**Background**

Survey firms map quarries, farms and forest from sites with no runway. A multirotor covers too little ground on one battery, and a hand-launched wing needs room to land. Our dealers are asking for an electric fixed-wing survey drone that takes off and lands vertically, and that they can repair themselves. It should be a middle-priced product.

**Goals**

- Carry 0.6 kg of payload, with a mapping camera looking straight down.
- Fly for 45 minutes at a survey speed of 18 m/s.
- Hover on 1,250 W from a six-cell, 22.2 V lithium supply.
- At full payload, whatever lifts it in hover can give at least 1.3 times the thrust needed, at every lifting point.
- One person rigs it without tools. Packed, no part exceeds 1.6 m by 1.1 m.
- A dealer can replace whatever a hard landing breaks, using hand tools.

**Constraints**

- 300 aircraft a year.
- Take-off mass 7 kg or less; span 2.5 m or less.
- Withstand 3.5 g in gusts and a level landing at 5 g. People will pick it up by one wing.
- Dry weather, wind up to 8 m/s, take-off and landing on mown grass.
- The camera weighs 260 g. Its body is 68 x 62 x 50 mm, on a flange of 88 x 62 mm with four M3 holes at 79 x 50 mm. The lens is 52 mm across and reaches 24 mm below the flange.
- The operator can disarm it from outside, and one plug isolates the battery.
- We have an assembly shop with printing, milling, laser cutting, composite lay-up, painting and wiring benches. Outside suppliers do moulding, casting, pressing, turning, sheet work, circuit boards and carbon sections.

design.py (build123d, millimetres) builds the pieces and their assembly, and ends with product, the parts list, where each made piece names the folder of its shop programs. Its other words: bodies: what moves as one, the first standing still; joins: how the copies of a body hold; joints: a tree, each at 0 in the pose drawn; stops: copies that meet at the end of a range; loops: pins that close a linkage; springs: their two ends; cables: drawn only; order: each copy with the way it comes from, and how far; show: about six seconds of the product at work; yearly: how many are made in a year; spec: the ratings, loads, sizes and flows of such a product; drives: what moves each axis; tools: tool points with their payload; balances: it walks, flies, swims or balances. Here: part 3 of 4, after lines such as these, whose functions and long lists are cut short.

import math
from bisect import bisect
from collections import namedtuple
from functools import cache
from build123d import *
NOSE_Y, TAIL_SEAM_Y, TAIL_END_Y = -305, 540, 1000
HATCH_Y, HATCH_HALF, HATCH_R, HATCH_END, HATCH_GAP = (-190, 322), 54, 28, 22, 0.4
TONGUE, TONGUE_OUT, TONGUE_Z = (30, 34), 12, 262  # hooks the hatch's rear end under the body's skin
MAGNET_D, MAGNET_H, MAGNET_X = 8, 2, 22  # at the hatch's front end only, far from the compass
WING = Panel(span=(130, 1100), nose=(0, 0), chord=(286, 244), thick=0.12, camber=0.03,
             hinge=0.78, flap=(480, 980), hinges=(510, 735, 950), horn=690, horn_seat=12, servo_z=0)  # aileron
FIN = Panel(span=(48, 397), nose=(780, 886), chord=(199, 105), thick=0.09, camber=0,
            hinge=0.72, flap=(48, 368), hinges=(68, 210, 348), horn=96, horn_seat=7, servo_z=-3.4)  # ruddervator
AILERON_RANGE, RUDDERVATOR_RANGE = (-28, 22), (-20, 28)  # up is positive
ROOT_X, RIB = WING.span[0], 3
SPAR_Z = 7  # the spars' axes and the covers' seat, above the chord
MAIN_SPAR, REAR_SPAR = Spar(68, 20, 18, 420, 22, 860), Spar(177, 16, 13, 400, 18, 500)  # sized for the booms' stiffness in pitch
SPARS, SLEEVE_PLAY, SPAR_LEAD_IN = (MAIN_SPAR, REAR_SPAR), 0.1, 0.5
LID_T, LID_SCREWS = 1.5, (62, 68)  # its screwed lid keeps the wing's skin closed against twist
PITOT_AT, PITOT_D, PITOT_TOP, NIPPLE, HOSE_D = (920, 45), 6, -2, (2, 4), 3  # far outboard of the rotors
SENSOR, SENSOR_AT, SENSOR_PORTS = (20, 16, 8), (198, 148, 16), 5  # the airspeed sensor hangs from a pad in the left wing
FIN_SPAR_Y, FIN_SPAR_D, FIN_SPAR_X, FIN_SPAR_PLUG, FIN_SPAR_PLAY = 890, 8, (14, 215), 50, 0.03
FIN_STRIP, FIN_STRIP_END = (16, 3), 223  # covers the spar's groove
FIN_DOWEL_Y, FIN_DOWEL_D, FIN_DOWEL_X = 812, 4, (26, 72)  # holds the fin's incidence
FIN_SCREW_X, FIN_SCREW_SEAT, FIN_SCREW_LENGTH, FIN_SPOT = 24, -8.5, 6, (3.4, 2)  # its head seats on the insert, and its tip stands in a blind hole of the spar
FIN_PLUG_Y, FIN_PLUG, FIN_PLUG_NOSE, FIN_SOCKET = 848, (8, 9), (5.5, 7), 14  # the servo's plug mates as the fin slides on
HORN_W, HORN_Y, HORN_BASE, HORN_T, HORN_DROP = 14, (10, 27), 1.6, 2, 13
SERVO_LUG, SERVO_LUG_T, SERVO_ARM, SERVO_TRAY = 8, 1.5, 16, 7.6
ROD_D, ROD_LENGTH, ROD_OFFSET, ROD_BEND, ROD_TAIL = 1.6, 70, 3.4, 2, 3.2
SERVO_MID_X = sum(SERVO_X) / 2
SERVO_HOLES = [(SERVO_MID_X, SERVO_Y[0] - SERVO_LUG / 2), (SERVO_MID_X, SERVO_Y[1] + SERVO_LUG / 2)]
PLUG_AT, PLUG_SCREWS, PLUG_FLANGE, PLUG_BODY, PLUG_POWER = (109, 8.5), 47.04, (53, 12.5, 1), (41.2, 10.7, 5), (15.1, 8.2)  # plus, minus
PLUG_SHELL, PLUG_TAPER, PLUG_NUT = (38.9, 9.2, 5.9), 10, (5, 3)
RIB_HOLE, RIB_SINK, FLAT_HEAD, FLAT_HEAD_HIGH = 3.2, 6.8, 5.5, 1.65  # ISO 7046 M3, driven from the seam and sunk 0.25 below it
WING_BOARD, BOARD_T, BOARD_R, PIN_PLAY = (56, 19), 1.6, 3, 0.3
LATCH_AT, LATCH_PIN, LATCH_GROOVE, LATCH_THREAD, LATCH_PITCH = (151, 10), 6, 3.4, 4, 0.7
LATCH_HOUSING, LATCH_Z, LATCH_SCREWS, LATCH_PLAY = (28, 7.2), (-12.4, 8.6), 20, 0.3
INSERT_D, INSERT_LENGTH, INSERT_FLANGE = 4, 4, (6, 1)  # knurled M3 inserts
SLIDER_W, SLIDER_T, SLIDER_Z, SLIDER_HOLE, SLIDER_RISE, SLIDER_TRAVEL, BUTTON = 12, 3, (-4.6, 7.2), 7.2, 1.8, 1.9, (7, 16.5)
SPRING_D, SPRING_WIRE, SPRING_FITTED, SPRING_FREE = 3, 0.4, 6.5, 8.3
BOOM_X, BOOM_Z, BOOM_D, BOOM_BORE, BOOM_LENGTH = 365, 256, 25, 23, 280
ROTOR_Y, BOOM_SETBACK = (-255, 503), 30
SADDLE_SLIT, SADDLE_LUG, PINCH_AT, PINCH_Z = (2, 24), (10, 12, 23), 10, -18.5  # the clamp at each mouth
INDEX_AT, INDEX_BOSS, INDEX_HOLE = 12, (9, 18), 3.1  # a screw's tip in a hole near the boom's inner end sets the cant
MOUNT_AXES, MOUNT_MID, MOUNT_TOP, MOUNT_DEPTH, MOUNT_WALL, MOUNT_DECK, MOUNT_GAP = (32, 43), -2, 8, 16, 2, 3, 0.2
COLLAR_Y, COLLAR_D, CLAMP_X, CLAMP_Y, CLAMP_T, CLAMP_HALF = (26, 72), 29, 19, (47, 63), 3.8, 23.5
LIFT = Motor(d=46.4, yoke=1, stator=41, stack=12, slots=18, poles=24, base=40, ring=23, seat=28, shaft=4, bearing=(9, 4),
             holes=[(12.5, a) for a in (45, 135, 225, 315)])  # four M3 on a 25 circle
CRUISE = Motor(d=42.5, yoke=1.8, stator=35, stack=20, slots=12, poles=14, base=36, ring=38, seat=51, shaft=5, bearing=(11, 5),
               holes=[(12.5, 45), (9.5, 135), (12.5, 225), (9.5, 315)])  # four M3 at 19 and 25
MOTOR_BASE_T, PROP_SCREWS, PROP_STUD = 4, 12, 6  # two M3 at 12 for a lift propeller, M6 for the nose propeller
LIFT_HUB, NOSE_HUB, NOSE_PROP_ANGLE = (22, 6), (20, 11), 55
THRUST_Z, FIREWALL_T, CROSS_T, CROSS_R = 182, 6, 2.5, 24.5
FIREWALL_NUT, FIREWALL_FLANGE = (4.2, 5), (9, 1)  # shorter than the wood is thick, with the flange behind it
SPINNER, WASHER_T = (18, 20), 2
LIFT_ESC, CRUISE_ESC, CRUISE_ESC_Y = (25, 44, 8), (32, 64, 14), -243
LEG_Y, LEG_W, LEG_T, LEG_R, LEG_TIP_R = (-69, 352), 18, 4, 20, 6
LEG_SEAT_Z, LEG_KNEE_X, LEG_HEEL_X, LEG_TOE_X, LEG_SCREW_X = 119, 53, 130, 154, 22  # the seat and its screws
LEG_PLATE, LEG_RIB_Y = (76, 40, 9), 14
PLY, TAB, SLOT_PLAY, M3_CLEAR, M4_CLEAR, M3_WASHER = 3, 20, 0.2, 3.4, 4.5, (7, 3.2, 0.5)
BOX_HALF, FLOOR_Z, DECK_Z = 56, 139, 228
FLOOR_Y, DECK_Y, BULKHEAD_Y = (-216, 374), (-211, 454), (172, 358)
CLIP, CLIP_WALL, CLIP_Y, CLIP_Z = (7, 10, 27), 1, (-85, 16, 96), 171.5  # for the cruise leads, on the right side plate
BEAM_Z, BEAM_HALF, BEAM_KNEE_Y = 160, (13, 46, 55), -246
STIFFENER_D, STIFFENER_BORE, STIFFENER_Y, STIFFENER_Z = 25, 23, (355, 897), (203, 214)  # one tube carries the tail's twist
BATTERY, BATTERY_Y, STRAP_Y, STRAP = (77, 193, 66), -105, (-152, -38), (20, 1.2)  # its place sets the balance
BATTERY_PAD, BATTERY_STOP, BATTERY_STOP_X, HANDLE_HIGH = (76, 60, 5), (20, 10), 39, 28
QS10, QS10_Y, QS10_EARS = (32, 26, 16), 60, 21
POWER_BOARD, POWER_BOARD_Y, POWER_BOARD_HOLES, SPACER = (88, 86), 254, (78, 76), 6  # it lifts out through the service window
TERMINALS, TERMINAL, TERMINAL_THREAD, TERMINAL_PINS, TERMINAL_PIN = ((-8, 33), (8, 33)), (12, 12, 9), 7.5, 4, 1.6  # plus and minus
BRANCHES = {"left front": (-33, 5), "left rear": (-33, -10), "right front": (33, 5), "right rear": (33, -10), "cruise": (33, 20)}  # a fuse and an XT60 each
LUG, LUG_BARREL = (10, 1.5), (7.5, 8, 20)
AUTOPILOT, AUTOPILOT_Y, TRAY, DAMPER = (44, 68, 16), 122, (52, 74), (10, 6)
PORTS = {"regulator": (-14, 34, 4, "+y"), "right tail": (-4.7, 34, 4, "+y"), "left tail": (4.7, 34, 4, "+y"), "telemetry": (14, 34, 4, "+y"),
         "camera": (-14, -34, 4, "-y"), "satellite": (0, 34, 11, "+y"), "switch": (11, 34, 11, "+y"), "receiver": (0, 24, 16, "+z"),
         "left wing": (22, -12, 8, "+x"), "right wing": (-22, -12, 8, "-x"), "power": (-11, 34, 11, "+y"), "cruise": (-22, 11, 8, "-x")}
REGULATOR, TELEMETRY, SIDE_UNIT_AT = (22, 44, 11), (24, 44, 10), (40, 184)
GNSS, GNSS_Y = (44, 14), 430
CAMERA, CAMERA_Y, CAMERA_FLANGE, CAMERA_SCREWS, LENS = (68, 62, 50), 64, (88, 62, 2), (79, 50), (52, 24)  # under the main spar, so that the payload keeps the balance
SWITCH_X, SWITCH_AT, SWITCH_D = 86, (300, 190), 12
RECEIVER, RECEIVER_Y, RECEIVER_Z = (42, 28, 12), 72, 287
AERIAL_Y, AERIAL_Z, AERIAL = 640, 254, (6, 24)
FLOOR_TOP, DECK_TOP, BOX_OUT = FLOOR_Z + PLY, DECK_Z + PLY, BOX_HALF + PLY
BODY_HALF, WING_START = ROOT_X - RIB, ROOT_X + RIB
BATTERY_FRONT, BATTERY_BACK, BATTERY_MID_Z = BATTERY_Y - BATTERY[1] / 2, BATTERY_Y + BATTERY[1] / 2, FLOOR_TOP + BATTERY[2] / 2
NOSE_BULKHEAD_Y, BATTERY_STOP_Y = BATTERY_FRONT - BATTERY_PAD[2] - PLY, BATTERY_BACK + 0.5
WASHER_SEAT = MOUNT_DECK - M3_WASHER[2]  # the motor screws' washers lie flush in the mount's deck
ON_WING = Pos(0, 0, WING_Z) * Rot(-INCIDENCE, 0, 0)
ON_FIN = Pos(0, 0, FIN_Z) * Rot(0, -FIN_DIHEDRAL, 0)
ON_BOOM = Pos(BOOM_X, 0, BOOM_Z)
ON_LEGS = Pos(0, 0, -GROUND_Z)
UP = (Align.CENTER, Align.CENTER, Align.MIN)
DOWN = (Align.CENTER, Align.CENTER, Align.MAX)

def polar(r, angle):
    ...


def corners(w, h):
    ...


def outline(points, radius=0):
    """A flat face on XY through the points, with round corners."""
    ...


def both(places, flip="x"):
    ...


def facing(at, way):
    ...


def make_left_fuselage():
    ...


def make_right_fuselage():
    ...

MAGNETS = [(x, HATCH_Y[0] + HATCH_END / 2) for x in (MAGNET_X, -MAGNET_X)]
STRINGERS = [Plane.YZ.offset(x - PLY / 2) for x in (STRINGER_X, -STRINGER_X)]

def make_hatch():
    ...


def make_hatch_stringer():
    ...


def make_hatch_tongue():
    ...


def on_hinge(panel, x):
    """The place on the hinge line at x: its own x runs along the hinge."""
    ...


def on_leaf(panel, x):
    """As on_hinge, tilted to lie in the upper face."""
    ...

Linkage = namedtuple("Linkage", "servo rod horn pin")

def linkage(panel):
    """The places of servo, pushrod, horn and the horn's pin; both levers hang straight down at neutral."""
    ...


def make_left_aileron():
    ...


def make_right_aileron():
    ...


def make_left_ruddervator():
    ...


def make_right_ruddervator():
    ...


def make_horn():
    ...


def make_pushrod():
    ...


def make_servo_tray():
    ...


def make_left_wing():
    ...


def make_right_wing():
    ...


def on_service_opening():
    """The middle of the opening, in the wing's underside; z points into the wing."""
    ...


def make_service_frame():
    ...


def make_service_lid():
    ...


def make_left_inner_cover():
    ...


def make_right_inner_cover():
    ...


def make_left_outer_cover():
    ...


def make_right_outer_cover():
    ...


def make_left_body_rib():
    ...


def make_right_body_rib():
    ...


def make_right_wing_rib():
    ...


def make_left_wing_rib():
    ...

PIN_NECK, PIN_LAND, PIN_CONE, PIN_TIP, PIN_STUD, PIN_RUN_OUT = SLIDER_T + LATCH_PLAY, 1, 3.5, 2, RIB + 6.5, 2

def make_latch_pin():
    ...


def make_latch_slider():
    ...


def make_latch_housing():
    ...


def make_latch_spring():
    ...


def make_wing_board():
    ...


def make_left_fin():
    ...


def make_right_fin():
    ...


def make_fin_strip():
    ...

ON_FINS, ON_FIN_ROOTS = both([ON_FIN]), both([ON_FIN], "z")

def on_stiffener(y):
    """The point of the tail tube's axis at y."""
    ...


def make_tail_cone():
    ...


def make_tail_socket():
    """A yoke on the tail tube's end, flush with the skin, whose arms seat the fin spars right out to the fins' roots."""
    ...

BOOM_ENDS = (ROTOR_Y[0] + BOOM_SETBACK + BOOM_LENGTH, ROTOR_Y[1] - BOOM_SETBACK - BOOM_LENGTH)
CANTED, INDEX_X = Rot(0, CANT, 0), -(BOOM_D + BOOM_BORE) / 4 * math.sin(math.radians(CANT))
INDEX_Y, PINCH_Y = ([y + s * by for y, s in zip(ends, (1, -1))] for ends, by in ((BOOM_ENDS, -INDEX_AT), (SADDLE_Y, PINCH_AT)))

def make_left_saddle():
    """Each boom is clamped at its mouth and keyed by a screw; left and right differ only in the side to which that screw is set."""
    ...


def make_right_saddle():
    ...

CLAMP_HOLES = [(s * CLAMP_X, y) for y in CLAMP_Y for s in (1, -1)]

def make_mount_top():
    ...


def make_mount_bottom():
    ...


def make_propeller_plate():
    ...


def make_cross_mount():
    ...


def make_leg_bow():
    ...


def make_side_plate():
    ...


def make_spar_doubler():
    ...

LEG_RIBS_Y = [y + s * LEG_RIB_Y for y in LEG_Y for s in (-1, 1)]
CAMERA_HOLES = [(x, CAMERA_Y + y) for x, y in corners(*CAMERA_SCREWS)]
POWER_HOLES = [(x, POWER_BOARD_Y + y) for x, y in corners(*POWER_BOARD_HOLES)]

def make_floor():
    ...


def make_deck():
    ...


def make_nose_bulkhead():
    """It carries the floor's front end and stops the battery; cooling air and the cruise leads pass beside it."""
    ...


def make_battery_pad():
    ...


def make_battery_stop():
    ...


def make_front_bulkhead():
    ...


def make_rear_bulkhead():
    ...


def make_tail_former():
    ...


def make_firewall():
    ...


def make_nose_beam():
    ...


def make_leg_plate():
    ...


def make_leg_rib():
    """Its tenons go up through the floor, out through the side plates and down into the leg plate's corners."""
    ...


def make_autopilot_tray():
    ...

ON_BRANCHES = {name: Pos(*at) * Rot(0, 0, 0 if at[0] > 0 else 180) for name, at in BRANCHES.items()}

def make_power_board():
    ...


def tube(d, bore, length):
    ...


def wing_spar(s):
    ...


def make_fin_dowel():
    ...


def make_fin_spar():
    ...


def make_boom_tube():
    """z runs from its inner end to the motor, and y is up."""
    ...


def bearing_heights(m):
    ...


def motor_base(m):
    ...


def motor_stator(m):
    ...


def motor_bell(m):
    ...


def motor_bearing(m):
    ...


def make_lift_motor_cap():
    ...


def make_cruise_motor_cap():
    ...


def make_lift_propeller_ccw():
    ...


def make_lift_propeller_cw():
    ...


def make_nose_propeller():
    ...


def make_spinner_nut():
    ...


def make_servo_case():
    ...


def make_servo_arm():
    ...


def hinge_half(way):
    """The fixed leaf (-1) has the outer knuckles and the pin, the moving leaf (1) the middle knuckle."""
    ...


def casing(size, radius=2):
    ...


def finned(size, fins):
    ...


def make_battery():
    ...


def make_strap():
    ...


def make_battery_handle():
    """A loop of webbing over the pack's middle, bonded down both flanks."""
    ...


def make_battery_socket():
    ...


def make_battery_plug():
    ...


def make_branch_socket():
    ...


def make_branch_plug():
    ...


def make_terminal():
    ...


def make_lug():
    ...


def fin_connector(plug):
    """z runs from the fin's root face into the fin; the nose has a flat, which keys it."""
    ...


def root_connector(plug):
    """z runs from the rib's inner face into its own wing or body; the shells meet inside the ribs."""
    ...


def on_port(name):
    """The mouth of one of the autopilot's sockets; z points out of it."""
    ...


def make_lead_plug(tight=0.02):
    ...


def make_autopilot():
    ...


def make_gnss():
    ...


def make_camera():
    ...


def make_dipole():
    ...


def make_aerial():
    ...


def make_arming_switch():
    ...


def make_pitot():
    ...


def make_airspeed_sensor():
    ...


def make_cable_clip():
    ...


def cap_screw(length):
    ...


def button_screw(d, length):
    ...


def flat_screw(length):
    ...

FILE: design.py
def knurled_insert(flange=False):
    with BuildPart() as insert:
        Cylinder(INSERT_D / 2, INSERT_LENGTH, align=DOWN)
        if flange:
            Cylinder(INSERT_FLANGE[0] / 2, INSERT_FLANGE[1], align=DOWN)
        Cylinder(1.5, INSERT_LENGTH, align=DOWN, mode=Mode.SUBTRACT)
    return insert.part


def tapping_screw(d, length):
    head, high = 0.95 * d, 0.83 * d
    with BuildPart() as screw:  # pan head with a cross recess
        with BuildSketch(Plane.XZ):
            add(outline([(0, -length), (0.1 * d, -length), (d / 2, 0.8 * d - length), (d / 2, 0), (head, 0), (head, 0.58 * high), (0.65 * head, high), (0, high)]))
        revolve(axis=Axis.Z)
        with Locations((0, 0, high)):
            with PolarLocations(0, 2, 0, 180):
                Box(d, d / 4, high, mode=Mode.SUBTRACT)
    return screw.part


def hex_nut(d, flats, high, collar=0):
    with BuildPart() as nut:
        with BuildSketch():
            RegularPolygon(flats / 2, 6, major_radius=False, rotation=30)
        extrude(amount=high)
        Cylinder(flats / 2 - 0.15, high + collar, align=UP)
        Cylinder(d / 2, high + collar, align=UP, mode=Mode.SUBTRACT)
    return nut.part


def make_tee_nut():
    with BuildPart() as nut:  # M4 x 8; its prongs, sunk in the wood, are left off
        Cylinder(7.5, 1.1, align=UP)
        Cylinder(2.65, 6.9, align=DOWN)
        Cylinder(2, 20, mode=Mode.SUBTRACT)
    return nut.part


def make_firewall_insert():
    with BuildPart() as nut:  # its prongs, sunk in the wood, are left off
        Cylinder(FIREWALL_NUT[0] / 2, FIREWALL_NUT[1], align=UP)
        Cylinder(FIREWALL_FLANGE[0] / 2, FIREWALL_FLANGE[1], align=DOWN)
        Cylinder(1.5, 20, mode=Mode.SUBTRACT)
    return nut.part


def make_rod_keeper():
    with BuildPart() as washer:
        with BuildSketch():
            Circle(2.5)
            Circle(ROD_D / 2 - 0.03, mode=Mode.SUBTRACT)
            with PolarLocations(ROD_D / 2, 4):
                Rectangle(1.6, 0.25, mode=Mode.SUBTRACT)
        extrude(amount=0.8)
    return washer.part


def disc(d, high):
    with BuildPart() as piece:
        Cylinder(d / 2, high, align=UP)
    return piece.part


# ---------------------------------------------------------------- places: the left side's copies come first

OVER = Rot(180, 0, 0)
ON_WINGS = both([ON_WING])
SURFACES = [(ON_WING, WING), (ON_FIN, FIN)]
LINKS = [Linkage(*(frame * place for place in linkage(panel))) for frame, panel in SURFACES]
HINGES = both([frame * on_leaf(panel, x) for frame, panel in SURFACES for x in panel.hinges])
SERVOS = both([link.servo for link in LINKS], "z")
SERVO_ARMS = both([link.servo for link in LINKS], "y")
SERVO_TRAYS = both([link.servo * Pos(SERVO_MID_X, 0, 0) for link in LINKS])
SERVO_SCREWS = both([link.servo * Pos(*at, -SERVO_LUG_T / 2) * OVER for link in LINKS for at in SERVO_HOLES])
HORNS = both([link.horn for link in LINKS])
PUSHRODS = both([link.rod for link in LINKS], "z")
KEEPERS = both([link.rod * Pos(-HORN_T / 2 - 0.2, y, 0) * Rot(0, -90, 0) for link in LINKS for y in (0, ROD_LENGTH)])

BODY_RIBS = both([ON_WING * Plane.YZ.offset(BODY_HALF).location])
WING_RIBS = both([ON_WING * Plane.YZ.offset(-WING_START).location])[::-1]
LATCHES = both([ON_WING * Plane((BODY_HALF, *LATCH_AT), x_dir=(0, -1, 0), z_dir=(-1, 0, 0)).location])
SOCKETS = both([ON_WING * Plane((BODY_HALF, *PLUG_AT), x_dir=(0, -1, 0), z_dir=(-1, 0, 0)).location])
PLUGS = both([ON_WING * Plane((WING_START, *PLUG_AT), x_dir=(0, 1, 0), z_dir=(1, 0, 0)).location])
SLIDERS = [p * Pos(0, 0, LATCH_PLAY / 3) for p in LATCHES]
SPRINGS = [p * Pos(0, SLIDER_Z[0] - SPRING_FITTED, SLIDER_T / 2) * Rot(-90, 0, 0) for p in SLIDERS]
LATCH_INSERTS = [p * Pos(s * LATCH_SCREWS / 2, 0, LATCH_HOUSING[1]) for p in LATCHES for s in (1, -1)]
LATCH_HOUSING_SCREWS, SOCKET_SCREWS, WING_PLUG_SCREWS = (
    [p * Pos(s * apart / 2, 0, (RIB_SINK - 3) / 2 - FLAT_HEAD_HIGH - RIB) * OVER for p in places for s in (1, -1)]
    for places, apart in ((LATCHES, LATCH_SCREWS), (SOCKETS, PLUG_SCREWS), (PLUGS, PLUG_SCREWS)))
LATCH_NUTS = [p * Pos(0, 0, -2 * RIB) * OVER for p in LATCHES]
WING_BOARDS = [p * Pos(0, 0, PLUG_FLANGE[2] + PLUG_BODY[2]) for p in PLUGS]
MAIN_SLEEVES, REAR_SLEEVES = (both([ON_WING * facing((ROOT_X, s.y, SPAR_Z), (1, 0, 0))]) for s in SPARS)
PITOT, ON_SENSOR = ON_WING * Pos(*PITOT_AT), ON_WING * Pos(*SENSOR_AT) * OVER
SERVICE_FRAMES = both([ON_WING * on_service_opening()])
LID_SCREW_PLACES = [p * Pos(*at) * OVER for p in SERVICE_FRAMES for at in corners(*LID_SCREWS)]

SADDLES = both([ON_BOOM])
BOOMS = both([ON_BOOM * CANTED * Plane((0, y, 0), x_dir=(-way, 0, 0), z_dir=(0, way, 0)).location for y, way in zip(BOOM_ENDS, (-1, 1))])
INDEXES = both([ON_BOOM * Pos(INDEX_X, y, -INDEX_BOSS[1]) * OVER for y in INDEX_Y])
PINCH_SCREWS, PINCH_NUTS = (both([ON_BOOM * facing((s * SADDLE_LUG[0] / 2, y, PINCH_Z), (s, 0, 0)) for y in PINCH_Y]) for s in (1, -1))
MOUNTS = both([ON_BOOM * CANTED * Pos(0, y, 0) * Rot(0, 0, turn) for y, turn in zip(ROTOR_Y, (0, 180))])
CLAMP_SCREWS = [p * Pos(*at, MOUNT_GAP + CLAMP_T) for p in MOUNTS for at in CLAMP_HOLES]
MOTORS = [p * Pos(0, 0, MOUNT_TOP) for p in MOUNTS]
MOTOR_WASHERS = [p * Pos(*polar(*at), -WASHER_SEAT) * OVER for p in MOTORS for at in LIFT.holes]
MOTOR_SCREWS = [p * Pos(0, 0, M3_WASHER[2]) for p in MOTOR_WASHERS]
ROTORS = [p * Rot(0, 0, 90) for p in MOTORS]
PROPELLERS = [p * Pos(0, 0, LIFT.seat) for p in ROTORS]
PROPELLER_SCREWS = [p * Pos(0, s * PROP_SCREWS / 2, LIFT_HUB[1] + CROSS_T) for p in PROPELLERS for s in (1, -1)]
CLOCKWISE, COUNTER_CLOCKWISE = (0, 3), (1, 2)  # left front with right rear, left rear with right front

NOSE = Plane.XZ.offset(FIREWALL_T + CROSS_T - NOSE_Y).location * Pos(0, THRUST_Z, 0)
NOSE_MOTOR, NOSE_ROTOR = NOSE * Rot(0, 0, -90), NOSE * Rot(0, 0, NOSE_PROP_ANGLE)
NOSE_MOTOR_SCREWS = [NOSE_MOTOR * Pos(*polar(*at), -CROSS_T) * OVER for at in CRUISE.holes]
CROSS_SCREWS = [NOSE * Pos(*polar(CROSS_R, a)) for a in (45, 135, 225, 315)]

FIN_INSERTS = both([ON_FIN * Pos(FIN_SCREW_X, FIN_SPAR_Y, FIN_SCREW_SEAT) * OVER])
FIN_STRIPS = both([ON_FIN * Pos(FIN.span[0], FIN_SPAR_Y, -FIN_SPAR_D / 2 - FIN_STRIP[1])], "y")
FIN_PLUGS = both([ON_FIN * Plane.YZ.offset(FIN.span[0]).location * Pos(FIN_PLUG_Y, 0, 0)])
TAIL_TUBE = on_stiffener(STIFFENER_Y[1]) - on_stiffener(STIFFENER_Y[0])
LEG_BOLTS = [(s * LEG_SCREW_X, y) for y in LEG_Y for s in (1, -1)]
POWER = Pos(0, POWER_BOARD_Y, FLOOR_TOP + SPACER) * Rot(0, 0, 180)

POWER_POSTS = [Pos(*at, FLOOR_TOP) for at in POWER_HOLES]
BRANCH_SOCKETS = {name: POWER * place * Pos(0, 0, BOARD_T) for name, place in ON_BRANCHES.items()}
POWER_TERMINALS = [POWER * Pos(*at, BOARD_T) for at in TERMINALS]
LUGS = [p * Pos(0, 0, TERMINAL[2]) for p in POWER_TERMINALS]
QS10_AT = Pos(0, QS10_Y, DECK_Z)
QS10_POSTS = [QS10_AT * Pos(s * QS10_EARS, 0, 0) for s in (1, -1)]
TRAY_Z = DECK_TOP + DAMPER[1]
ON_AUTOPILOT = Pos(0, AUTOPILOT_Y, TRAY_Z + PLY)
LEAD_PLUGS = [ON_AUTOPILOT * on_port(name) for name in PORTS]


def upright(y, t=PLY):
    """A plate across the body, from y aft."""
    return Plane.XZ.offset(-y - t).location


if __name__ == "__main__":
    def copies(piece, places):
        return [ON_LEGS * place * piece for place in places]

    lock_nut, magnet = hex_nut(3, 5.5, 2.4, 1.6), disc(MAGNET_D, MAGNET_H)
    assembly = Compound(children=[
        ON_LEGS * make_left_fuselage(),  # Left fuselage-1
        ON_LEGS * make_right_fuselage(),  # Right fuselage-1
        ON_LEGS * make_hatch(),  # Hatch-1
        ON_LEGS * Pos(0, HATCH_Y[1] + TONGUE_OUT, TONGUE_Z) * make_hatch_tongue(),  # Hatch tongue-1
        *copies(make_hatch_stringer(), [plane.location for plane in STRINGERS]),  # Hatch stringer
        *copies(magnet, [Pos(*at, DECK_TOP) for at in MAGNETS]),  # Hatch magnet
        *copies(magnet, [Pos(*at, DECK_TOP - MAGNET_H) for at in MAGNETS]),  # Deck magnet
        ON_LEGS * Pos(0, 0, FLOOR_Z) * make_floor(),  # Floor-1
        ON_LEGS * Pos(0, 0, DECK_Z) * make_deck(),  # Deck-1
        *copies(make_side_plate(), [Plane.YZ.offset(x).location for x in (BOX_HALF, -BOX_OUT)]),  # Side plate
        *copies(make_spar_doubler(), [Plane.YZ.offset(x).location for x in (BOX_OUT, -BOX_OUT - PLY)]),  # Spar doubler
        ON_LEGS * upright(NOSE_BULKHEAD_Y) * make_nose_bulkhead(),  # Nose bulkhead-1
        ON_LEGS * upright(NOSE_BULKHEAD_Y + PLY, BATTERY_PAD[2]) * Pos(0, BATTERY_MID_Z) * make_battery_pad(),  # Battery pad-1
        *copies(make_battery_stop(), [upright(BATTERY_STOP_Y) * Pos(s * BATTERY_STOP_X, FLOOR_TOP) for s in (1, -1)]),  # Battery stop
        ON_LEGS * upright(BULKHEAD_Y[0]) * make_front_bulkhead(),  # Front bulkhead-1
        ON_LEGS * upright(BULKHEAD_Y[1]) * make_rear_bulkhead(),  # Rear bulkhead-1
        *copies(make_leg_rib(), [upright(y - PLY / 2) for y in LEG_RIBS_Y]),  # Leg rib
        *copies(make_leg_plate(), [Pos(0, y, LEG_SEAT_Z) for y in LEG_Y]),  # Leg plate
        *copies(make_tee_nut(), [Pos(*at, LEG_SEAT_Z + LEG_PLATE[2]) for at in LEG_BOLTS]),  # Tee nut
        *copies(make_leg_bow(), [Pos(0, y, 0) for y in LEG_Y]),  # Leg bow
        *copies(button_screw(4, 14), [Pos(*at, LEG_SEAT_Z - LEG_T) * OVER for at in LEG_BOLTS]),  # Leg screw
        ON_LEGS * ON_WING * facing((-MAIN_SPAR.reach, MAIN_SPAR.y, SPAR_Z), (1, 0, 0)) * wing_spar(MAIN_SPAR),  # Main spar-1
        ON_LEGS * ON_WING * facing((-REAR_SPAR.reach, REAR_SPAR.y, SPAR_Z), (1, 0, 0)) * wing_spar(REAR_SPAR),  # Rear spar-1
        ON_LEGS * BODY_RIBS[0] * make_left_body_rib(),  # Left body rib-1
        ON_LEGS * BODY_RIBS[1] * make_right_body_rib(),  # Right body rib-1
        *copies(root_connector(False), SOCKETS),  # Wing socket
        *copies(flat_screw(6), SOCKET_SCREWS),  # Socket screw
        *copies(make_latch_housing(), LATCHES),  # Latch housing
        *copies(make_latch_slider(), SLIDERS),  # Latch slider
        *copies(make_latch_spring(), SPRINGS),  # Latch spring
        *copies(knurled_insert(), LATCH_INSERTS),  # Latch insert
        *copies(flat_screw(10), LATCH_HOUSING_SCREWS),  # Latch screw

        ON_LEGS * upright(NOSE_Y - FIREWALL_T, FIREWALL_T) * make_firewall(),  # Firewall-1
        ON_LEGS * Pos(0, 0, BEAM_Z) * make_nose_beam(),  # Nose beam-1
        *copies(make_firewall_insert(), [p * Pos(0, 0, -CROSS_T - FIREWALL_T) for p in CROSS_SCREWS]),  # Firewall insert
        ON_LEGS * NOSE_MOTOR * Pos(0, 0, -CROSS_T) * make_cross_mount(),  # Cross mount-1
        *copies(button_screw(3, 10), CROSS_SCREWS),  # Cross screw
        *copies(button_screw(3, 6), NOSE_MOTOR_SCREWS),  # Cruise motor screw
        ON_LEGS * NOSE_MOTOR * motor_base(CRUISE),  # Cruise motor base-1
        ON_LEGS * NOSE_MOTOR * motor_stator(CRUISE),  # Cruise motor stator-1
        *copies(motor_bearing(CRUISE), [NOSE_MOTOR * Pos(0, 0, z) for z in bearing_heights(CRUISE)]),  # Cruise motor bearing
        ON_LEGS * NOSE_ROTOR * motor_bell(CRUISE),  # Cruise motor bell-1
        ON_LEGS * NOSE_ROTOR * make_cruise_motor_cap(),  # Cruise motor cap-1
        ON_LEGS * NOSE_ROTOR * Pos(0, 0, CRUISE.seat) * make_nose_propeller(),  # Nose propeller-1
        ON_LEGS * NOSE_ROTOR * Pos(0, 0, CRUISE.seat + NOSE_HUB[1]) * tube(SPINNER[0], PROP_STUD + 0.2, WASHER_T),  # Propeller washer-1
        ON_LEGS * NOSE_ROTOR * Pos(0, 0, CRUISE.seat + NOSE_HUB[1] + WASHER_T) * make_spinner_nut(),  # Spinner nut-1
        ON_LEGS * Pos(0, CRUISE_ESC_Y, BEAM_Z + PLY) * finned(CRUISE_ESC, 7),  # Cruise controller-1

        ON_LEGS * ON_WINGS[0] * make_left_wing(),  # Left wing-1
        ON_LEGS * ON_WINGS[1] * make_right_wing(),  # Right wing-1
        ON_LEGS * ON_WINGS[0] * make_left_inner_cover(),  # Left inner cover-1
        ON_LEGS * ON_WINGS[1] * make_right_inner_cover(),  # Right inner cover-1
        ON_LEGS * ON_WINGS[0] * make_left_outer_cover(),  # Left outer cover-1
        ON_LEGS * ON_WINGS[1] * make_right_outer_cover(),  # Right outer cover-1
        ON_LEGS * ON_WINGS[0] * make_left_aileron(),  # Left aileron-1
        ON_LEGS * ON_WINGS[1] * make_right_aileron(),  # Right aileron-1
        *copies(tube(MAIN_SPAR.sleeve, MAIN_SPAR.d + SLEEVE_PLAY, MAIN_SPAR.sleeve_end - ROOT_X), MAIN_SLEEVES),  # Main sleeve
        *copies(tube(REAR_SPAR.sleeve, REAR_SPAR.d + SLEEVE_PLAY, REAR_SPAR.sleeve_end - ROOT_X), REAR_SLEEVES),  # Rear sleeve
        *copies(make_service_frame(), SERVICE_FRAMES),  # Service frame
        *copies(make_service_lid(), SERVICE_FRAMES),  # Service lid
        *copies(tapping_screw(2.2, 6.5), LID_SCREW_PLACES),  # Lid screw
        ON_LEGS * WING_RIBS[0] * make_left_wing_rib(),  # Left wing rib-1
        ON_LEGS * WING_RIBS[1] * make_right_wing_rib(),  # Right wing rib-1
        *copies(make_latch_pin(), LATCHES),  # Latch pin
        *copies(hex_nut(4, 7, 3.2, 1.8), LATCH_NUTS),  # Latch nut
        *copies(root_connector(True), PLUGS),  # Wing plug
        *copies(flat_screw(6), WING_PLUG_SCREWS),  # Plug screw
        *copies(make_wing_board(), WING_BOARDS),  # Wing board
        ON_LEGS * PITOT * make_pitot(),  # Pitot probe-1
        ON_LEGS * ON_SENSOR * make_airspeed_sensor(),  # Airspeed sensor-1

        ON_LEGS * SADDLES[0] * make_left_saddle(),  # Left saddle-1
        ON_LEGS * SADDLES[1] * make_right_saddle(),  # Right saddle-1
        *copies(make_boom_tube(), BOOMS),  # Boom tube
        *copies(knurled_insert(), INDEXES),  # Index insert
        *copies(button_screw(3, 8), INDEXES),  # Index screw
        *copies(cap_screw(16), PINCH_SCREWS),  # Pinch screw
        *copies(lock_nut, PINCH_NUTS),  # Pinch nut
        *copies(make_mount_top(), MOUNTS),  # Mount top
        *copies(make_mount_bottom(), [p * Rot(0, 180, 0) for p in MOUNTS]),  # Mount bottom
        *copies(tapping_screw(2.9, 13), CLAMP_SCREWS),  # Clamp screw
        *copies(finned(LIFT_ESC, 5), [p * Pos(0, 0, MOUNT_WALL - MOUNT_DEPTH) for p in MOUNTS]),  # Lift controller
        *copies(motor_base(LIFT), MOTORS),  # Lift motor base
        *copies(motor_stator(LIFT), MOTORS),  # Lift motor stator
        *copies(motor_bearing(LIFT), [p * Pos(0, 0, z) for p in MOTORS for z in bearing_heights(LIFT)]),  # Lift motor bearing
        *copies(motor_bell(LIFT), ROTORS),  # Lift motor bell
        *copies(make_lift_motor_cap(), ROTORS),  # Lift motor cap
        *copies(tube(*M3_WASHER), MOTOR_WASHERS),  # Lift motor washer
        *copies(cap_screw(6), MOTOR_SCREWS),  # Lift motor screw
        *copies(make_lift_propeller_cw(), [PROPELLERS[k] for k in CLOCKWISE]),  # Lift propeller CW
        *copies(make_lift_propeller_ccw(), [PROPELLERS[k] for k in COUNTER_CLOCKWISE]),  # Lift propeller CCW
        *copies(make_propeller_plate(), [p * Pos(0, 0, LIFT_HUB[1]) for p in PROPELLERS]),  # Propeller plate
        *copies(button_screw(3, 12), PROPELLER_SCREWS),  # Propeller screw

        ON_LEGS * upright(TAIL_SEAM_Y) * make_tail_former(),  # Tail former-1
        ON_LEGS * make_tail_cone(),  # Tail cone-1
        ON_LEGS * make_tail_socket(),  # Tail socket-1
        ON_LEGS * facing(on_stiffener(STIFFENER_Y[0]), TAIL_TUBE) * tube(STIFFENER_D, STIFFENER_BORE, TAIL_TUBE.length),  # Tail stiffener-1
        ON_LEGS * ON_FINS[0] * make_left_fin(),  # Left fin-1
        ON_LEGS * ON_FINS[1] * make_right_fin(),  # Right fin-1
        *copies(make_fin_strip(), FIN_STRIPS),  # Fin strip
        ON_LEGS * ON_FINS[0] * make_left_ruddervator(),  # Left ruddervator-1
        ON_LEGS * ON_FINS[1] * make_right_ruddervator(),  # Right ruddervator-1
        *copies(make_fin_spar(), both([ON_FIN * Pos(0, FIN_SPAR_Y, 0)], "y")),  # Fin spar
        *copies(make_fin_dowel(), ON_FIN_ROOTS),  # Fin dowel
        *copies(knurled_insert(), FIN_INSERTS),  # Fin insert
        *copies(button_screw(3, FIN_SCREW_LENGTH), FIN_INSERTS),  # Fin screw
        *copies(fin_connector(False), FIN_PLUGS),  # Fin socket
        *copies(fin_connector(True), FIN_PLUGS),  # Fin plug

        *copies(hinge_half(-1), HINGES),  # Hinge fixed leaf
        *copies(hinge_half(1), HINGES),  # Hinge moving leaf
        *copies(make_horn(), HORNS),  # Horn
        *copies(make_servo_tray(), SERVO_TRAYS),  # Servo tray
        *copies(make_servo_case(), SERVOS),  # Servo case
        *copies(make_servo_arm(), SERVO_ARMS),  # Servo arm
        *copies(tapping_screw(2.2, 6.5), SERVO_SCREWS),  # Servo screw
        *copies(make_pushrod(), PUSHRODS),  # Pushrod
        *copies(make_rod_keeper(), KEEPERS),  # Rod keeper

        ON_LEGS * Pos(0, BATTERY_Y, FLOOR_TOP) * make_battery(),  # Battery-1
        ON_LEGS * Pos(0, BATTERY_Y, FLOOR_TOP) * make_battery_handle(),  # Battery handle-1
        *copies(make_strap(), [Pos(0, y, FLOOR_TOP) for y in STRAP_Y]),  # Battery strap
        ON_LEGS * QS10_AT * make_battery_socket(),  # Battery socket-1
        ON_LEGS * QS10_AT * make_battery_plug(),  # Battery plug-1
        *copies(cap_screw(12), [p * Pos(0, 0, PLY) for p in QS10_POSTS]),  # Battery socket screw
        *copies(lock_nut, [p * Pos(0, 0, -PLY) * OVER for p in QS10_POSTS]),  # Battery socket nut
        ON_LEGS * POWER * make_power_board(),  # Power board-1
        *copies(tube(6, 3.2, SPACER), POWER_POSTS),  # Board spacer
        *copies(cap_screw(12), [p * Pos(0, 0, SPACER + BOARD_T) for p in POWER_POSTS]),  # Board screw
        *copies(make_branch_socket(), BRANCH_SOCKETS.values()),  # Branch socket
        *copies(make_branch_plug(), BRANCH_SOCKETS.values()),  # Branch plug
        *copies(make_terminal(), POWER_TERMINALS),  # Power terminal
        *copies(make_lug(), LUGS),  # Cable lug
        *copies(button_screw(5, 8), [p * Pos(0, 0, LUG[1]) for p in LUGS]),  # Terminal screw
        *copies(disc(*DAMPER), [Pos(x, AUTOPILOT_Y + y, DECK_TOP) for x, y in corners(TRAY[0] - 13, TRAY[1] - 14)]),  # Damper
        ON_LEGS * Pos(0, AUTOPILOT_Y, TRAY_Z) * make_autopilot_tray(),  # Autopilot tray-1
        ON_LEGS * ON_AUTOPILOT * make_autopilot(),  # Autopilot-1
        *copies(make_lead_plug(), LEAD_PLUGS),  # Lead plug
        *copies(make_cable_clip(), [Pos(-BOX_HALF, y, CLIP_Z) for y in CLIP_Y]),  # Cable clip
        ON_LEGS * Pos(-SIDE_UNIT_AT[0], SIDE_UNIT_AT[1], DECK_TOP) * finned(REGULATOR, 4),  # Servo regulator-1
        ON_LEGS * Pos(*SIDE_UNIT_AT, DECK_TOP) * casing(TELEMETRY),  # Telemetry radio-1
        ON_LEGS * Pos(0, AERIAL_Y, AERIAL_Z) * make_aerial(),  # Telemetry aerial-1
        ON_LEGS * Pos(0, GNSS_Y, DECK_TOP) * make_gnss(),  # Satellite receiver-1
        ON_LEGS * Pos(0, RECEIVER_Y, RECEIVER_Z) * casing(RECEIVER, 3),  # Radio receiver-1
        ON_LEGS * Pos(0, RECEIVER_Y, 0) * make_dipole(),  # Receiver aerial-1
        ON_LEGS * facing((SWITCH_X, *SWITCH_AT), (1, 0, 0)) * make_arming_switch(),  # Arming switch-1
        ON_LEGS * Pos(0, CAMERA_Y, FLOOR_TOP) * make_camera(),  # Camera-1
        *copies(cap_screw(6), [Pos(*at, FLOOR_TOP + CAMERA_FLANGE[2]) for at in CAMERA_HOLES]),  # Camera screw
        *copies(knurled_insert(True), [Pos(*at, FLOOR_Z - INSERT_FLANGE[1]) * OVER for at in CAMERA_HOLES + POWER_HOLES]),  # Floor insert
    ])


# ---------------------------------------------------------------- the product: pieces

SIDES = ("Left", "Right")
WHITE, IVORY, GREY = "#f4f5f7 plastic", "#f2f0e6 plastic", "#e4e4e6 plastic"


def xyz(vector):
    return [round(v, 4) for v in vector]


def at(place, *point):
    return xyz((place * Pos(*point)).position if point else place.position)


def way(place, *vector):
    return xyz((place * Pos(*vector)).position - place.position)


def names(piece, count, group=0):
    """The names of a piece's copies, in groups of count."""
    return [f"{piece}-{group * count + k + 1}" for k in range(count)]


def made(material, finish, *pieces, **more):
    return {p: {"folder": p.lower().replace(" ", "_"), "material": material, "finish": finish, **more} for p in pieces}


def standard(size, *pieces):
    return {p: {"bought": size} for p in pieces}


def unit(name, material, finish, grams, **more):
    return {"bought": name, "material": material, "finish": finish, "grams": grams, **more}


def carbon(d, bore, length, work=""):
    stock = f"tube {d} x {bore}" if bore else f"rod {d}"
    return unit(f"carbon fibre {stock} x {length}{work}", "carbon fibre", "#17171a plastic", round(math.pi / 4 * (d * d - bore * bore) * length * 0.00155))


def thread(d, pitch, start, end, male=False):
    return {"male": male, "d": d, "pitch": pitch, "from": xyz(start), "to": xyz(end)}


def countersunk(length):
    return unit(f"countersunk screw ISO 7046 M3 x {length}, with locking patch", "stainless steel 304", "stainless steel", round(0.05 * length + 0.1, 1),
                threads=[thread(3, 0.5, (0, 0, -FLAT_HEAD_HIGH), (0, 0, -length), True)])


def root_half(kind, fixing):
    nuts = [thread(3, 0.5, (s * PLUG_SCREWS / 2, 0, 0), (s * PLUG_SCREWS / 2, 0, PLUG_FLANGE[2] + PLUG_NUT[1])) for s in (1, -1)]
    return unit(f"D-sub 9W4 {kind}, 4 x 40 A and 5 signal contacts, {fixing}", "steel and PBT-GF30", "zinc steel", 17, threads=nuts)


def motor_pieces(role, name, m, grams, cap_finish, cap_threads):
    base_threads = [thread(3, 0.5, (*polar(*h), 0), (*polar(*h), MOTOR_BASE_T)) for h in m.holes]
    return {f"{role} motor base": unit(name, "aluminium 7075", "black anodised", grams[0], threads=base_threads),
            f"{role} motor stator": unit(name, "copper on silicon steel", "copper", grams[1]),
            f"{role} motor bearing": unit(name, "bearing steel", "steel", grams[2]),
            f"{role} motor bell": unit(name, "steel with magnets", "black paint", grams[3]),
            f"{role} motor cap": unit(name, "aluminium and steel", cap_finish, grams[4], threads=cap_threads)}


def handed(*pieces):
    return [f"{side} {p}" for p in pieces for side in SIDES]


SERVO_NAME, HINGE_NAME = "wing servo 30 x 12 x 29, 6 V, metal gears 300:1, 0.45 N m", "pinned nylon control-surface hinge 16 x 26"
PIECES = {
    **made("foam", WHITE, *handed("fuselage", "wing", "inner cover", "outer cover", "aileron"), "Hatch"),
    **made("foam", IVORY, *handed("fin", "ruddervator"), "Fin strip", "Tail cone"),
    **made("foam", "black foam", "Battery pad"),
    **made("plywood", "birch", "Floor", "Deck", "Side plate", "Front bulkhead", "Rear bulkhead", "Leg rib", "Leg plate", "Nose beam", "Autopilot tray",
           "Spar doubler", "Nose bulkhead", "Battery stop", "Hatch tongue", "Hatch stringer"),
    **made("plywood", "white paint", "Firewall", "Tail former"),
    **made("ASA", WHITE, *handed("body rib", "wing rib"), "Service lid"),
    **made("PA6-GF30", GREY, "Mount top", "Mount bottom"),
    **made("PA6-GF30", WHITE, *handed("saddle")),
    **made("PA12", WHITE, "Horn", "Servo tray", "Latch housing", "Service frame"),
    **made("PA12", IVORY, "Tail socket"),
    **made("aluminium 7075-T6", "white paint", "Leg bow"),
    **made("aluminium 6061-T6", "black anodised", "Cross mount", "Propeller plate"),
    **made("stainless steel 304", "stainless steel", "Latch slider", "Latch spring"),
    **made("stainless spring steel 301", "stainless steel", "Pushrod"),
    **made("stainless steel 303", "stainless steel", "Latch pin", threads=[thread(LATCH_THREAD, LATCH_PITCH, (0, 0, -RIB - PIN_RUN_OUT), (0, 0, -RIB - PIN_STUD), True)]),
    **made("FR4", "green", "Power board", "Wing board"),
    "Main spar": carbon(MAIN_SPAR.d, MAIN_SPAR.bore, 2 * MAIN_SPAR.reach, ", ground, ends chamfered"),
    "Rear spar": carbon(REAR_SPAR.d, REAR_SPAR.bore, 2 * REAR_SPAR.reach, ", ground, ends chamfered"),
    "Main sleeve": carbon(MAIN_SPAR.sleeve, MAIN_SPAR.d + SLEEVE_PLAY, MAIN_SPAR.sleeve_end - ROOT_X),
    "Rear sleeve": carbon(REAR_SPAR.sleeve, REAR_SPAR.d + SLEEVE_PLAY, REAR_SPAR.sleeve_end - ROOT_X),
    "Boom tube": carbon(BOOM_D, BOOM_BORE, BOOM_LENGTH, ", ground, jig-drilled"),
    "Tail stiffener": carbon(STIFFENER_D, STIFFENER_BORE, round(TAIL_TUBE.length), ", roll-wrapped"),
    "Fin spar": carbon(FIN_SPAR_D, FIN_SPAR_D - 2, FIN_SPAR_X[1] - FIN_SPAR_X[0], ", ground, root plugged and jig-drilled") | {"grams": 9},
    "Fin dowel": carbon(FIN_DOWEL_D, 0, FIN_DOWEL_X[1] - FIN_DOWEL_X[0]),
    **motor_pieces("Lift", "brushless outrunner motor 4112, 450 KV, 22.2 V, 32 A, shaft 4", LIFT, (17, 74, 1, 37, 16), "aluminium",
                   [thread(3, 0.5, (0, s * PROP_SCREWS / 2, LIFT.seat), (0, s * PROP_SCREWS / 2, LIFT.seat - 4.5)) for s in (1, -1)]),
    **motor_pieces("Cruise", "brushless outrunner motor 3520, 500 KV, 22.2 V, 55 A, M6 propeller adapter", CRUISE, (19, 104, 2, 58, 30), "#3a3438 anodised",
                   [thread(PROP_STUD, 1, (0, 0, CRUISE.seat + 6), (0, 0, CRUISE.seat + NOSE_HUB[1] + WASHER_T + 9), True)]),
    "Lift propeller CW": unit("carbon propeller 15 x 5.5 inch, clockwise", "carbon fibre", "#5a5a62 plastic", 22),
    "Lift propeller CCW": unit("carbon propeller 15 x 5.5 inch, counter-clockwise", "carbon fibre", "#5a5a62 plastic", 22),
    "Nose propeller": unit("propeller 13 x 10 inch", "PA6-GF30", "#6c6a68 plastic", 24),
    "Propeller washer": unit("propeller washer 18 x 6.2 x 2", "aluminium 6061-T6", "aluminium", 1.2),
    "Spinner nut": unit("spinner nut M6, 18 across", "aluminium 6061-T6", "aluminium", 8, threads=[thread(PROP_STUD, 1, (0, 0, 0), (0, 0, 11))]),
    "Lift controller": unit("brushless speed controller 50 A, 6S", "aluminium", "black anodised", 26),
    "Cruise controller": unit("brushless speed controller 80 A, 6S, aluminium case", "aluminium", "aluminium", 62),
    "Servo case": unit(SERVO_NAME, "pa6, glass-filled", "black plastic", 19),
    "Servo arm": unit(SERVO_NAME, "pom and steel", "white plastic", 2),
    "Hinge fixed leaf": unit(HINGE_NAME, "PA6", WHITE, 0.3),
    "Hinge moving leaf": unit(HINGE_NAME, "PA6", WHITE, 0.3),
    "Rod keeper": unit("toothed push-on retaining washer for 1.6 wire", "spring steel", "blackened steel", 0.03),
    "Battery": unit("lithium polymer battery 6S 22.2 V 16 Ah 15C, with protection board and thermistor", "lithium cells", "#23344f plastic", 1950),
    "Battery strap": unit("hook-and-loop strap 20 x 350", "fabric", "black fabric", 6),
    "Battery handle": unit("webbing 20 x 240", "fabric", "red fabric", 4),
    "Battery socket": unit("QS10 panel socket, 180 A", "PA6", "black plastic", 26),
    "Battery plug": unit("QS10-S anti-spark plug, 180 A", "PA6", "black plastic", 26),
    "Branch socket": unit("XT60 board connector, upright, 60 A", "PA6", "yellow plastic", 3.5),
    "Branch plug": unit("XT60 lead connector, 60 A", "PA6", "yellow plastic", 3.5),
    "Power terminal": unit("board terminal M5, nine pins, 180 A", "brass", "tin", 10, threads=[thread(5, 0.8, (0, 0, TERMINAL[2] - TERMINAL_THREAD), (0, 0, TERMINAL[2]))]),
    "Cable lug": unit("tubular cable lug 10 mm2, M5", "copper", "tin", 4),
    "Fin socket": unit("round push-fit socket 8 mm, 3 contacts of 3 A, keyed, on its lead", "PA6", "black plastic", 1),
    "Fin plug": unit("round push-fit plug 8 mm, 3 contacts of 3 A, keyed", "PA6", "black plastic", 1),
    "Wing socket": root_half("socket", "M3 float nuts, 0.4 each way"),
    "Wing plug": root_half("plug", "M3 clinch nuts"),
    "Autopilot": unit("autopilot with gyroscopes, accelerometers, barometer and 6 V servo rail, 5 V 2.5 W", "aluminium", "#2b2d31 anodised", 45),
    "Lead plug": unit("keyed and latching crimp plug, 1.25 pitch, 2 A a contact", "PA6", "#e8e2cf plastic", 0.2),
    "Cable clip": unit("self-adhesive flat cable clip 27 x 10", "PA6", "black plastic", 0.8),
    "Damper": unit("silicone gel damper 10 x 6, self-adhesive", "silicone", "#3f7fd0 rubber", 0.6),
    "Servo regulator": unit("switching regulator 22.2 V to 6 V, 10 A", "aluminium", "#b02a22 anodised", 22),
    "Telemetry radio": unit("telemetry radio 915 MHz, 5 V 0.5 W", "ABS", "black plastic", 16),
    "Telemetry aerial": unit("stub aerial 915 MHz", "ABS", "black plastic", 4),
    "Satellite receiver": unit("satellite receiver with compass, 5 V 0.7 W", "ABS", "black plastic", 28),
    "Radio receiver": unit("radio control receiver, 5 V 0.5 W", "ABS", "black plastic", 14),
    "Receiver aerial": unit("dipole aerial for the receiver", "copper wire in pvc", "#c23a55 plastic", 4),
    "Arming switch": unit("lit push button 12 mm, momentary", "ABS", "red plastic", 4),
    "Pitot probe": unit("pitot-static probe 4 mm, with foot plate", "aluminium", "black anodised", 7),
    "Airspeed sensor": unit("differential pressure sensor with one serial output, 6 V 0.1 W", "ABS", "black plastic", 4),
    "Camera": unit("mapping camera 24 MP with 25 mm lens, 5 V 4 W", "aluminium", "black anodised", 260),
    "Tee nut": unit("tee nut M4 x 8, four prongs, steel", "mild steel", "zinc steel", 2, threads=[thread(4, 0.7, (0, 0, -6.9), (0, 0, 1.1))]),
    "Firewall insert": unit("flanged blind nut for wood M3 x 5, with prongs, steel", "mild steel", "zinc steel", 0.7,
                            threads=[thread(3, 0.5, (0, 0, -FIREWALL_FLANGE[1]), (0, 0, FIREWALL_NUT[1]))]),
    "Floor insert": unit("flanged knurled press-in insert M3 x 4", "brass", "brass", 0.3, threads=[thread(3, 0.5, (0, 0, 0), (0, 0, -INSERT_LENGTH))]),
    "Board spacer": unit("aluminium round spacer M3 x 6, plain, outside 6", "aluminium", "aluminium", 0.3),
    "Socket screw": countersunk(6), "Plug screw": countersunk(6), "Latch screw": countersunk(10),
    **standard("MAGNET 8x2", "Hatch magnet", "Deck magnet"),
    **standard("INSERT M3x4", "Latch insert", "Index insert", "Fin insert"),
    **standard("ISO7089 M3", "Lift motor washer"),
    # Screws that have no lock nut are set with threadlocker in motors, inserts and tee nuts; it is not among the joins
    **standard("ISO4762 M3x6", "Lift motor screw", "Camera screw"),
    **standard("ISO4762 M3x12", "Battery socket screw", "Board screw"),
    **standard("ISO4762 M3x16", "Pinch screw"),
    **standard("ISO7380 M3x6", "Cruise motor screw", "Fin screw"),
    **standard("ISO7380 M3x8", "Index screw"),
    **standard("ISO7380 M3x10", "Cross screw"),
    **standard("ISO7380 M3x12", "Propeller screw"),
    **standard("ISO7380 M4x14", "Leg screw"),
    **standard("ISO7380 M5x8", "Terminal screw"),
    **standard("ISO10511 M3", "Pinch nut", "Battery socket nut"),
    **standard("ISO10511 M4", "Latch nut"),
    **standard("TAPPING 2.2x6.5", "Servo screw", "Lid screw"),
    **standard("TAPPING 2.9x13", "Clamp screw"),
}

# ---------------------------------------------------------------- the product: what moves

# Wings, fins, hatch and battery come off for transport, and booms, service lids and power board for repair, but count as airframe
BODIES, JOINTS, LOOPS, DRIVES, STOPS, LATCH_SPRINGS = {"airframe": []}, [], [], [], [], []
LIFT_ROTORS = ["left front rotor", "left rear rotor", "right front rotor", "right rear rotor"]
LIFT_PROPELLERS = {k: f"Lift propeller {hand}-{n + 1}" for hand, pair in (("CW", CLOCKWISE), ("CCW", COUNTER_CLOCKWISE)) for n, k in enumerate(pair)}
CONTROLS = [f"{side.lower()} {surface}" for side in SIDES for surface in ("aileron", "ruddervator")]
FLAPS = [f"{name.capitalize()}-1" for name in CONTROLS]
FLAP_PANELS = [f"{side} {panel}-1" for side in SIDES for panel in ("wing", "fin")]
SERVO_RATED, SERVO_PEAK, SERVO_SPEED = 0.15, 0.45, 500


def hinge(name, on, point, axis, **more):
    JOINTS.append({"name": name, "type": "hinge", "on": on, "moves": name, "at": at(ON_LEGS, *point), "axis": axis, **more})


for k, name in enumerate(LIFT_ROTORS):
    BODIES[name] = [f"Lift motor bell-{k + 1}", f"Lift motor cap-{k + 1}", LIFT_PROPELLERS[k], f"Propeller plate-{k + 1}", *names("Propeller screw", 2, k)]
    hinge(name, "airframe", at(MOTORS[k]), way(MOTORS[k], 0, 0, 1))
    DRIVES.append({"joint": name, "by": [f"Lift motor stator-{k + 1}", f"Lift motor bell-{k + 1}"], "rated": 0.45, "peak": 0.65, "speed": 45000})

BODIES["nose propeller"] = ["Cruise motor bell-1", "Cruise motor cap-1", "Nose propeller-1", "Propeller washer-1", "Spinner nut-1"]
hinge("nose propeller", "airframe", at(NOSE), [0, -1, 0])
DRIVES.append({"joint": "nose propeller", "by": ["Cruise motor stator-1", "Cruise motor bell-1"], "rated": 0.55, "peak": 0.9, "speed": 54000})

for k, name in enumerate(CONTROLS):
    frame, panel = SURFACES[k % 2]
    line, pin = (both([place])[k // 2] for place in (frame * on_hinge(panel, panel.horn), LINKS[k % 2].pin))
    axis, lever = way(line, 1, 0, 0), (panel.horn_seat + HORN_DROP) / SERVO_ARM
    BODIES[name] = [FLAPS[k], f"Horn-{k + 1}", *names("Hinge moving leaf", 3, k)]
    BODIES[f"{name} servo"] = [f"Servo arm-{k + 1}"]
    BODIES[f"{name} rod"] = [f"Pushrod-{k + 1}", *names("Rod keeper", 2, k)]
    hinge(name, "airframe", at(line), axis, range=list(AILERON_RANGE if panel is WING else RUDDERVATOR_RANGE))
    hinge(f"{name} servo", "airframe", at(SERVOS[k]), axis)
    hinge(f"{name} rod", f"{name} servo", at(PUSHRODS[k]), axis)
    LOOPS.append({"between": [f"{name} rod", name], "at": at(ON_LEGS * pin), "axis": axis})
    DRIVES.append({"joint": name, "by": [f"Servo case-{k + 1}", f"Servo arm-{k + 1}"],
                   "rated": round(SERVO_RATED * lever, 2), "peak": round(SERVO_PEAK * lever, 2), "speed": round(SERVO_SPEED / lever)})

for k, side in enumerate(SIDES):
    name, slider = f"{side.lower()} wing latch", f"Latch slider-{k + 1}"
    BODIES[name] = [slider]
    JOINTS.append({"name": name, "type": "slide", "on": "airframe", "moves": name, "at": at(ON_LEGS * SLIDERS[k]), "axis": way(SLIDERS[k], 0, -1, 0), "range": [0, SLIDER_TRAVEL]})
    STOPS += [{"joint": name, "at": end, "between": [slider, f"Latch housing-{k + 1}"]} for end in (0, SLIDER_TRAVEL)]
    LATCH_SPRINGS.append({"copy": f"Latch spring-{k + 1}", "from": ["airframe", at(ON_LEGS * SPRINGS[k])], "to": [name, at(ON_LEGS * SPRINGS[k], 0, 0, SPRING_FITTED)]})

# ---------------------------------------------------------------- the product: joins

JOINS = []


def join(how, ones, others):
    ones, others = ([v] if isinstance(v, str) else v for v in (ones, others))
    JOINS.extend([a, b, how] for a in ones for b in others)


SIDE_PLATES, HALVES = names("Side plate", 2), ["Left fuselage-1", "Right fuselage-1"]
join("glue", SIDE_PLATES, ["Floor-1", "Deck-1", "Nose bulkhead-1", "Front bulkhead-1", "Rear bulkhead-1", "Main spar-1", "Rear spar-1", *names("Leg rib", 4)])
join("glue", ["Nose bulkhead-1", "Front bulkhead-1", "Rear bulkhead-1"], ["Floor-1", "Deck-1"])
join("glue", "Nose bulkhead-1", ["Battery pad-1", "Nose beam-1"])
join("glue", "Floor-1", [*names("Leg rib", 4), *names("Battery stop", 2), *names("Board spacer", 4)])
join("glue", "Deck-1", [*names("Deck magnet", 2), *names("Damper", 4), "Servo regulator-1", "Telemetry radio-1", "Satellite receiver-1"])
join("glue", "Autopilot tray-1", [*names("Damper", 4), "Autopilot-1"])
join("press", "Autopilot-1", names("Lead plug", len(PORTS)))
join("glue", HALVES, ["Firewall-1", "Nose beam-1", "Tail former-1"])
join("glue", *HALVES)
join("glue", "Nose beam-1", ["Firewall-1", "Cruise controller-1"])
join("press", "Firewall-1", names("Firewall insert", 4))
join("glue", "Tail stiffener-1", ["Rear bulkhead-1", "Tail former-1", "Tail socket-1"])
join("glue", "Tail cone-1", ["Tail former-1", "Tail socket-1", "Telemetry aerial-1", *names("Fin socket", 2)])
join("press", "Tail socket-1", names("Fin insert", 2))
join("glue", "Hatch-1", [*names("Hatch magnet", 2), *names("Hatch stringer", 2), "Hatch tongue-1", "Radio receiver-1"])
join("glue", "Radio receiver-1", "Receiver aerial-1")
join("glue", "Left fuselage-1", "Arming switch-1")
join("glue", "Left outer cover-1", "Pitot probe-1")
join("glue", "Left wing-1", "Airspeed sensor-1")
join("glue", "Side plate-2", names("Cable clip", len(CLIP_Y)))
join("press", "Floor-1", names("Floor insert", 8))
join("solder", "Power board-1", [*names("Branch socket", len(BRANCHES)), *names("Power terminal", 2)])
for k in range(len(BRANCHES)):
    join("press", f"Branch socket-{k + 1}", f"Branch plug-{k + 1}")
join("glue", "Battery-1", "Battery handle-1")
join("press", "Battery socket-1", "Battery plug-1")
join("tie", names("Battery strap", 2), "Battery-1")
join("glue", names("Battery strap", 2), "Floor-1")  # looped through its slots and tacked under it before the body is closed; only done up last
for k in range(4):
    join("press", f"Leg plate-{k // 2 + 1}", f"Tee nut-{k + 1}")
    join("glue", f"Leg plate-{k // 2 + 1}", f"Leg rib-{k + 1}")
    join("clamp", f"Boom tube-{k + 1}", f"{SIDES[k // 2]} saddle-1")
    join("press", f"{SIDES[k // 2]} saddle-1", f"Index insert-{k + 1}")
    join("clamp", f"Boom tube-{k + 1}", [f"Mount top-{k + 1}", f"Mount bottom-{k + 1}"])
    join("glue", f"Mount bottom-{k + 1}", f"Lift controller-{k + 1}")
    join("glue", FLAP_PANELS[k], [*names("Hinge fixed leaf", 3, k), f"Servo tray-{k + 1}"])
    join("glue", FLAPS[k], [*names("Hinge moving leaf", 3, k), f"Horn-{k + 1}"])
    join("press", f"Pushrod-{k + 1}", names("Rod keeper", 2, k))
for k, side in enumerate(SIDES):
    sleeves, saddle = [f"Main sleeve-{k + 1}", f"Rear sleeve-{k + 1}"], f"{side} saddle-1"
    join("magnet", f"Hatch magnet-{k + 1}", f"Deck magnet-{k + 1}")
    join("glue", f"Spar doubler-{k + 1}", [f"Side plate-{k + 1}", "Main spar-1", "Rear spar-1"])
    join("glue", f"{side} fuselage-1", [f"Side plate-{k + 1}", f"{side} body rib-1"])
    join("glue", f"{side} body rib-1", ["Main spar-1", "Rear spar-1"])
    join("press", f"Latch housing-{k + 1}", names("Latch insert", 2, k))
    join("glue", sleeves, [f"{side} wing-1", f"{side} wing rib-1", saddle])  # on a jig with a body's spars, socket and latch, which sets their alignment
    join("glue", f"{side} wing-1", [f"{side} wing rib-1", f"{side} inner cover-1", f"{side} outer cover-1", saddle])
    join("glue", f"{side} inner cover-1", [f"{side} wing rib-1", f"Service frame-{k + 1}"])
    join("solder", f"Wing plug-{k + 1}", f"Wing board-{k + 1}")
    join("glue", f"{side} fin-1", [f"Fin spar-{k + 1}", f"Fin dowel-{k + 1}", f"Fin strip-{k + 1}", f"Fin plug-{k + 1}"])

# ---------------------------------------------------------------- the product: order of assembly

ABOVE, BELOW, AFT, AHEAD, LEFT, RIGHT = [0, 0, 1], [0, 0, -1], [0, 1, 0], [0, -1, 0], [1, 0, 0], [-1, 0, 0]


def put(what, start=None, travel=30, **more):
    return {"put": [what] if isinstance(what, str) else what, **({"from": start, "travel": travel} if start else {}), **more}


def sub(name, steps, start, travel, **more):
    """A group that is built aside, and then put in."""
    return [{"group": name, "steps": steps}, put("@" + name, start, travel, **more)]


def motor_unit(role, k):
    return put([f"{role} motor {part}-{k + 1}" for part in ("base", "stator", "bell", "cap")] + names(f"{role} motor bearing", 2, k))


def control_steps(k):
    """Servo, surface and pushrod, onto their panel."""
    under, along = way(SERVO_TRAYS[k], 0, 0, -1), way(PUSHRODS[k], 1, 0, 0)
    over, back = ([-v for v in vector] for vector in (under, along))
    leaves = [name for leaf in ("fixed", "moving") for name in names(f"Hinge {leaf} leaf", 3, k)]
    return [put(f"Servo tray-{k + 1}", under), put([f"Servo case-{k + 1}", f"Servo arm-{k + 1}"], under), put(names("Servo screw", 2, k), under),
            *sub(CONTROLS[k], [put(FLAPS[k]), put(f"Horn-{k + 1}", under), put(leaves, over)], None, 0, path=[[3 * v for v in over], [0, 60, 0]]),
            put(f"Pushrod-{k + 1}", path=[[6 * v for v in along], [20 * v for v in under]]),
            put(names("Rod keeper", 2, k), path=[[3 * v for v in back], [20 * v for v in under]])]


def boom_steps(k):
    """A boom into its saddle, and the mount with its motor and controller onto the boom."""
    up, down = way(MOUNTS[k], 0, 0, 1), way(MOUNTS[k], 0, 0, -1)
    return [put(f"Boom tube-{k + 1}", way(BOOMS[k], 0, 0, 1), 130), put(f"Index screw-{k + 1}", BELOW),
            put(f"Pinch screw-{k + 1}", way(PINCH_SCREWS[k], 0, 0, 1)), put(f"Pinch nut-{k + 1}", way(PINCH_NUTS[k], 0, 0, 1)),
            *sub(f"mount top {k + 1}", [motor_unit("Lift", k), put(f"Mount top-{k + 1}", down), put(names("Lift motor washer", 4, k), down),
                                        put(names("Lift motor screw", 4, k), down)], up, 40),
            *sub(f"mount bottom {k + 1}", [put(f"Mount bottom-{k + 1}"), put(f"Lift controller-{k + 1}", up)], down, 40),
            put(names("Clamp screw", 4, k), up)]


def propeller_steps(k):
    up = way(MOUNTS[k], 0, 0, 1)
    return [put(LIFT_PROPELLERS[k], up), put(f"Propeller plate-{k + 1}", up), put(names("Propeller screw", 2, k), up)]


def root_steps(k, out, inward):
    latch = [put(f"Latch housing-{k + 1}"), put(names("Latch insert", 2, k), inward), put(f"Latch slider-{k + 1}", out), put(f"Latch spring-{k + 1}", out)]
    rib = [put(f"{SIDES[k]} body rib-1"), put(f"Wing socket-{k + 1}", inward), put(names("Socket screw", 2, k), out),
           *sub(f"latch {k + 1}", latch, inward, 30), put(names("Latch screw", 2, k), out)]
    return sub(f"body rib {k + 1}", rib, out, 320)
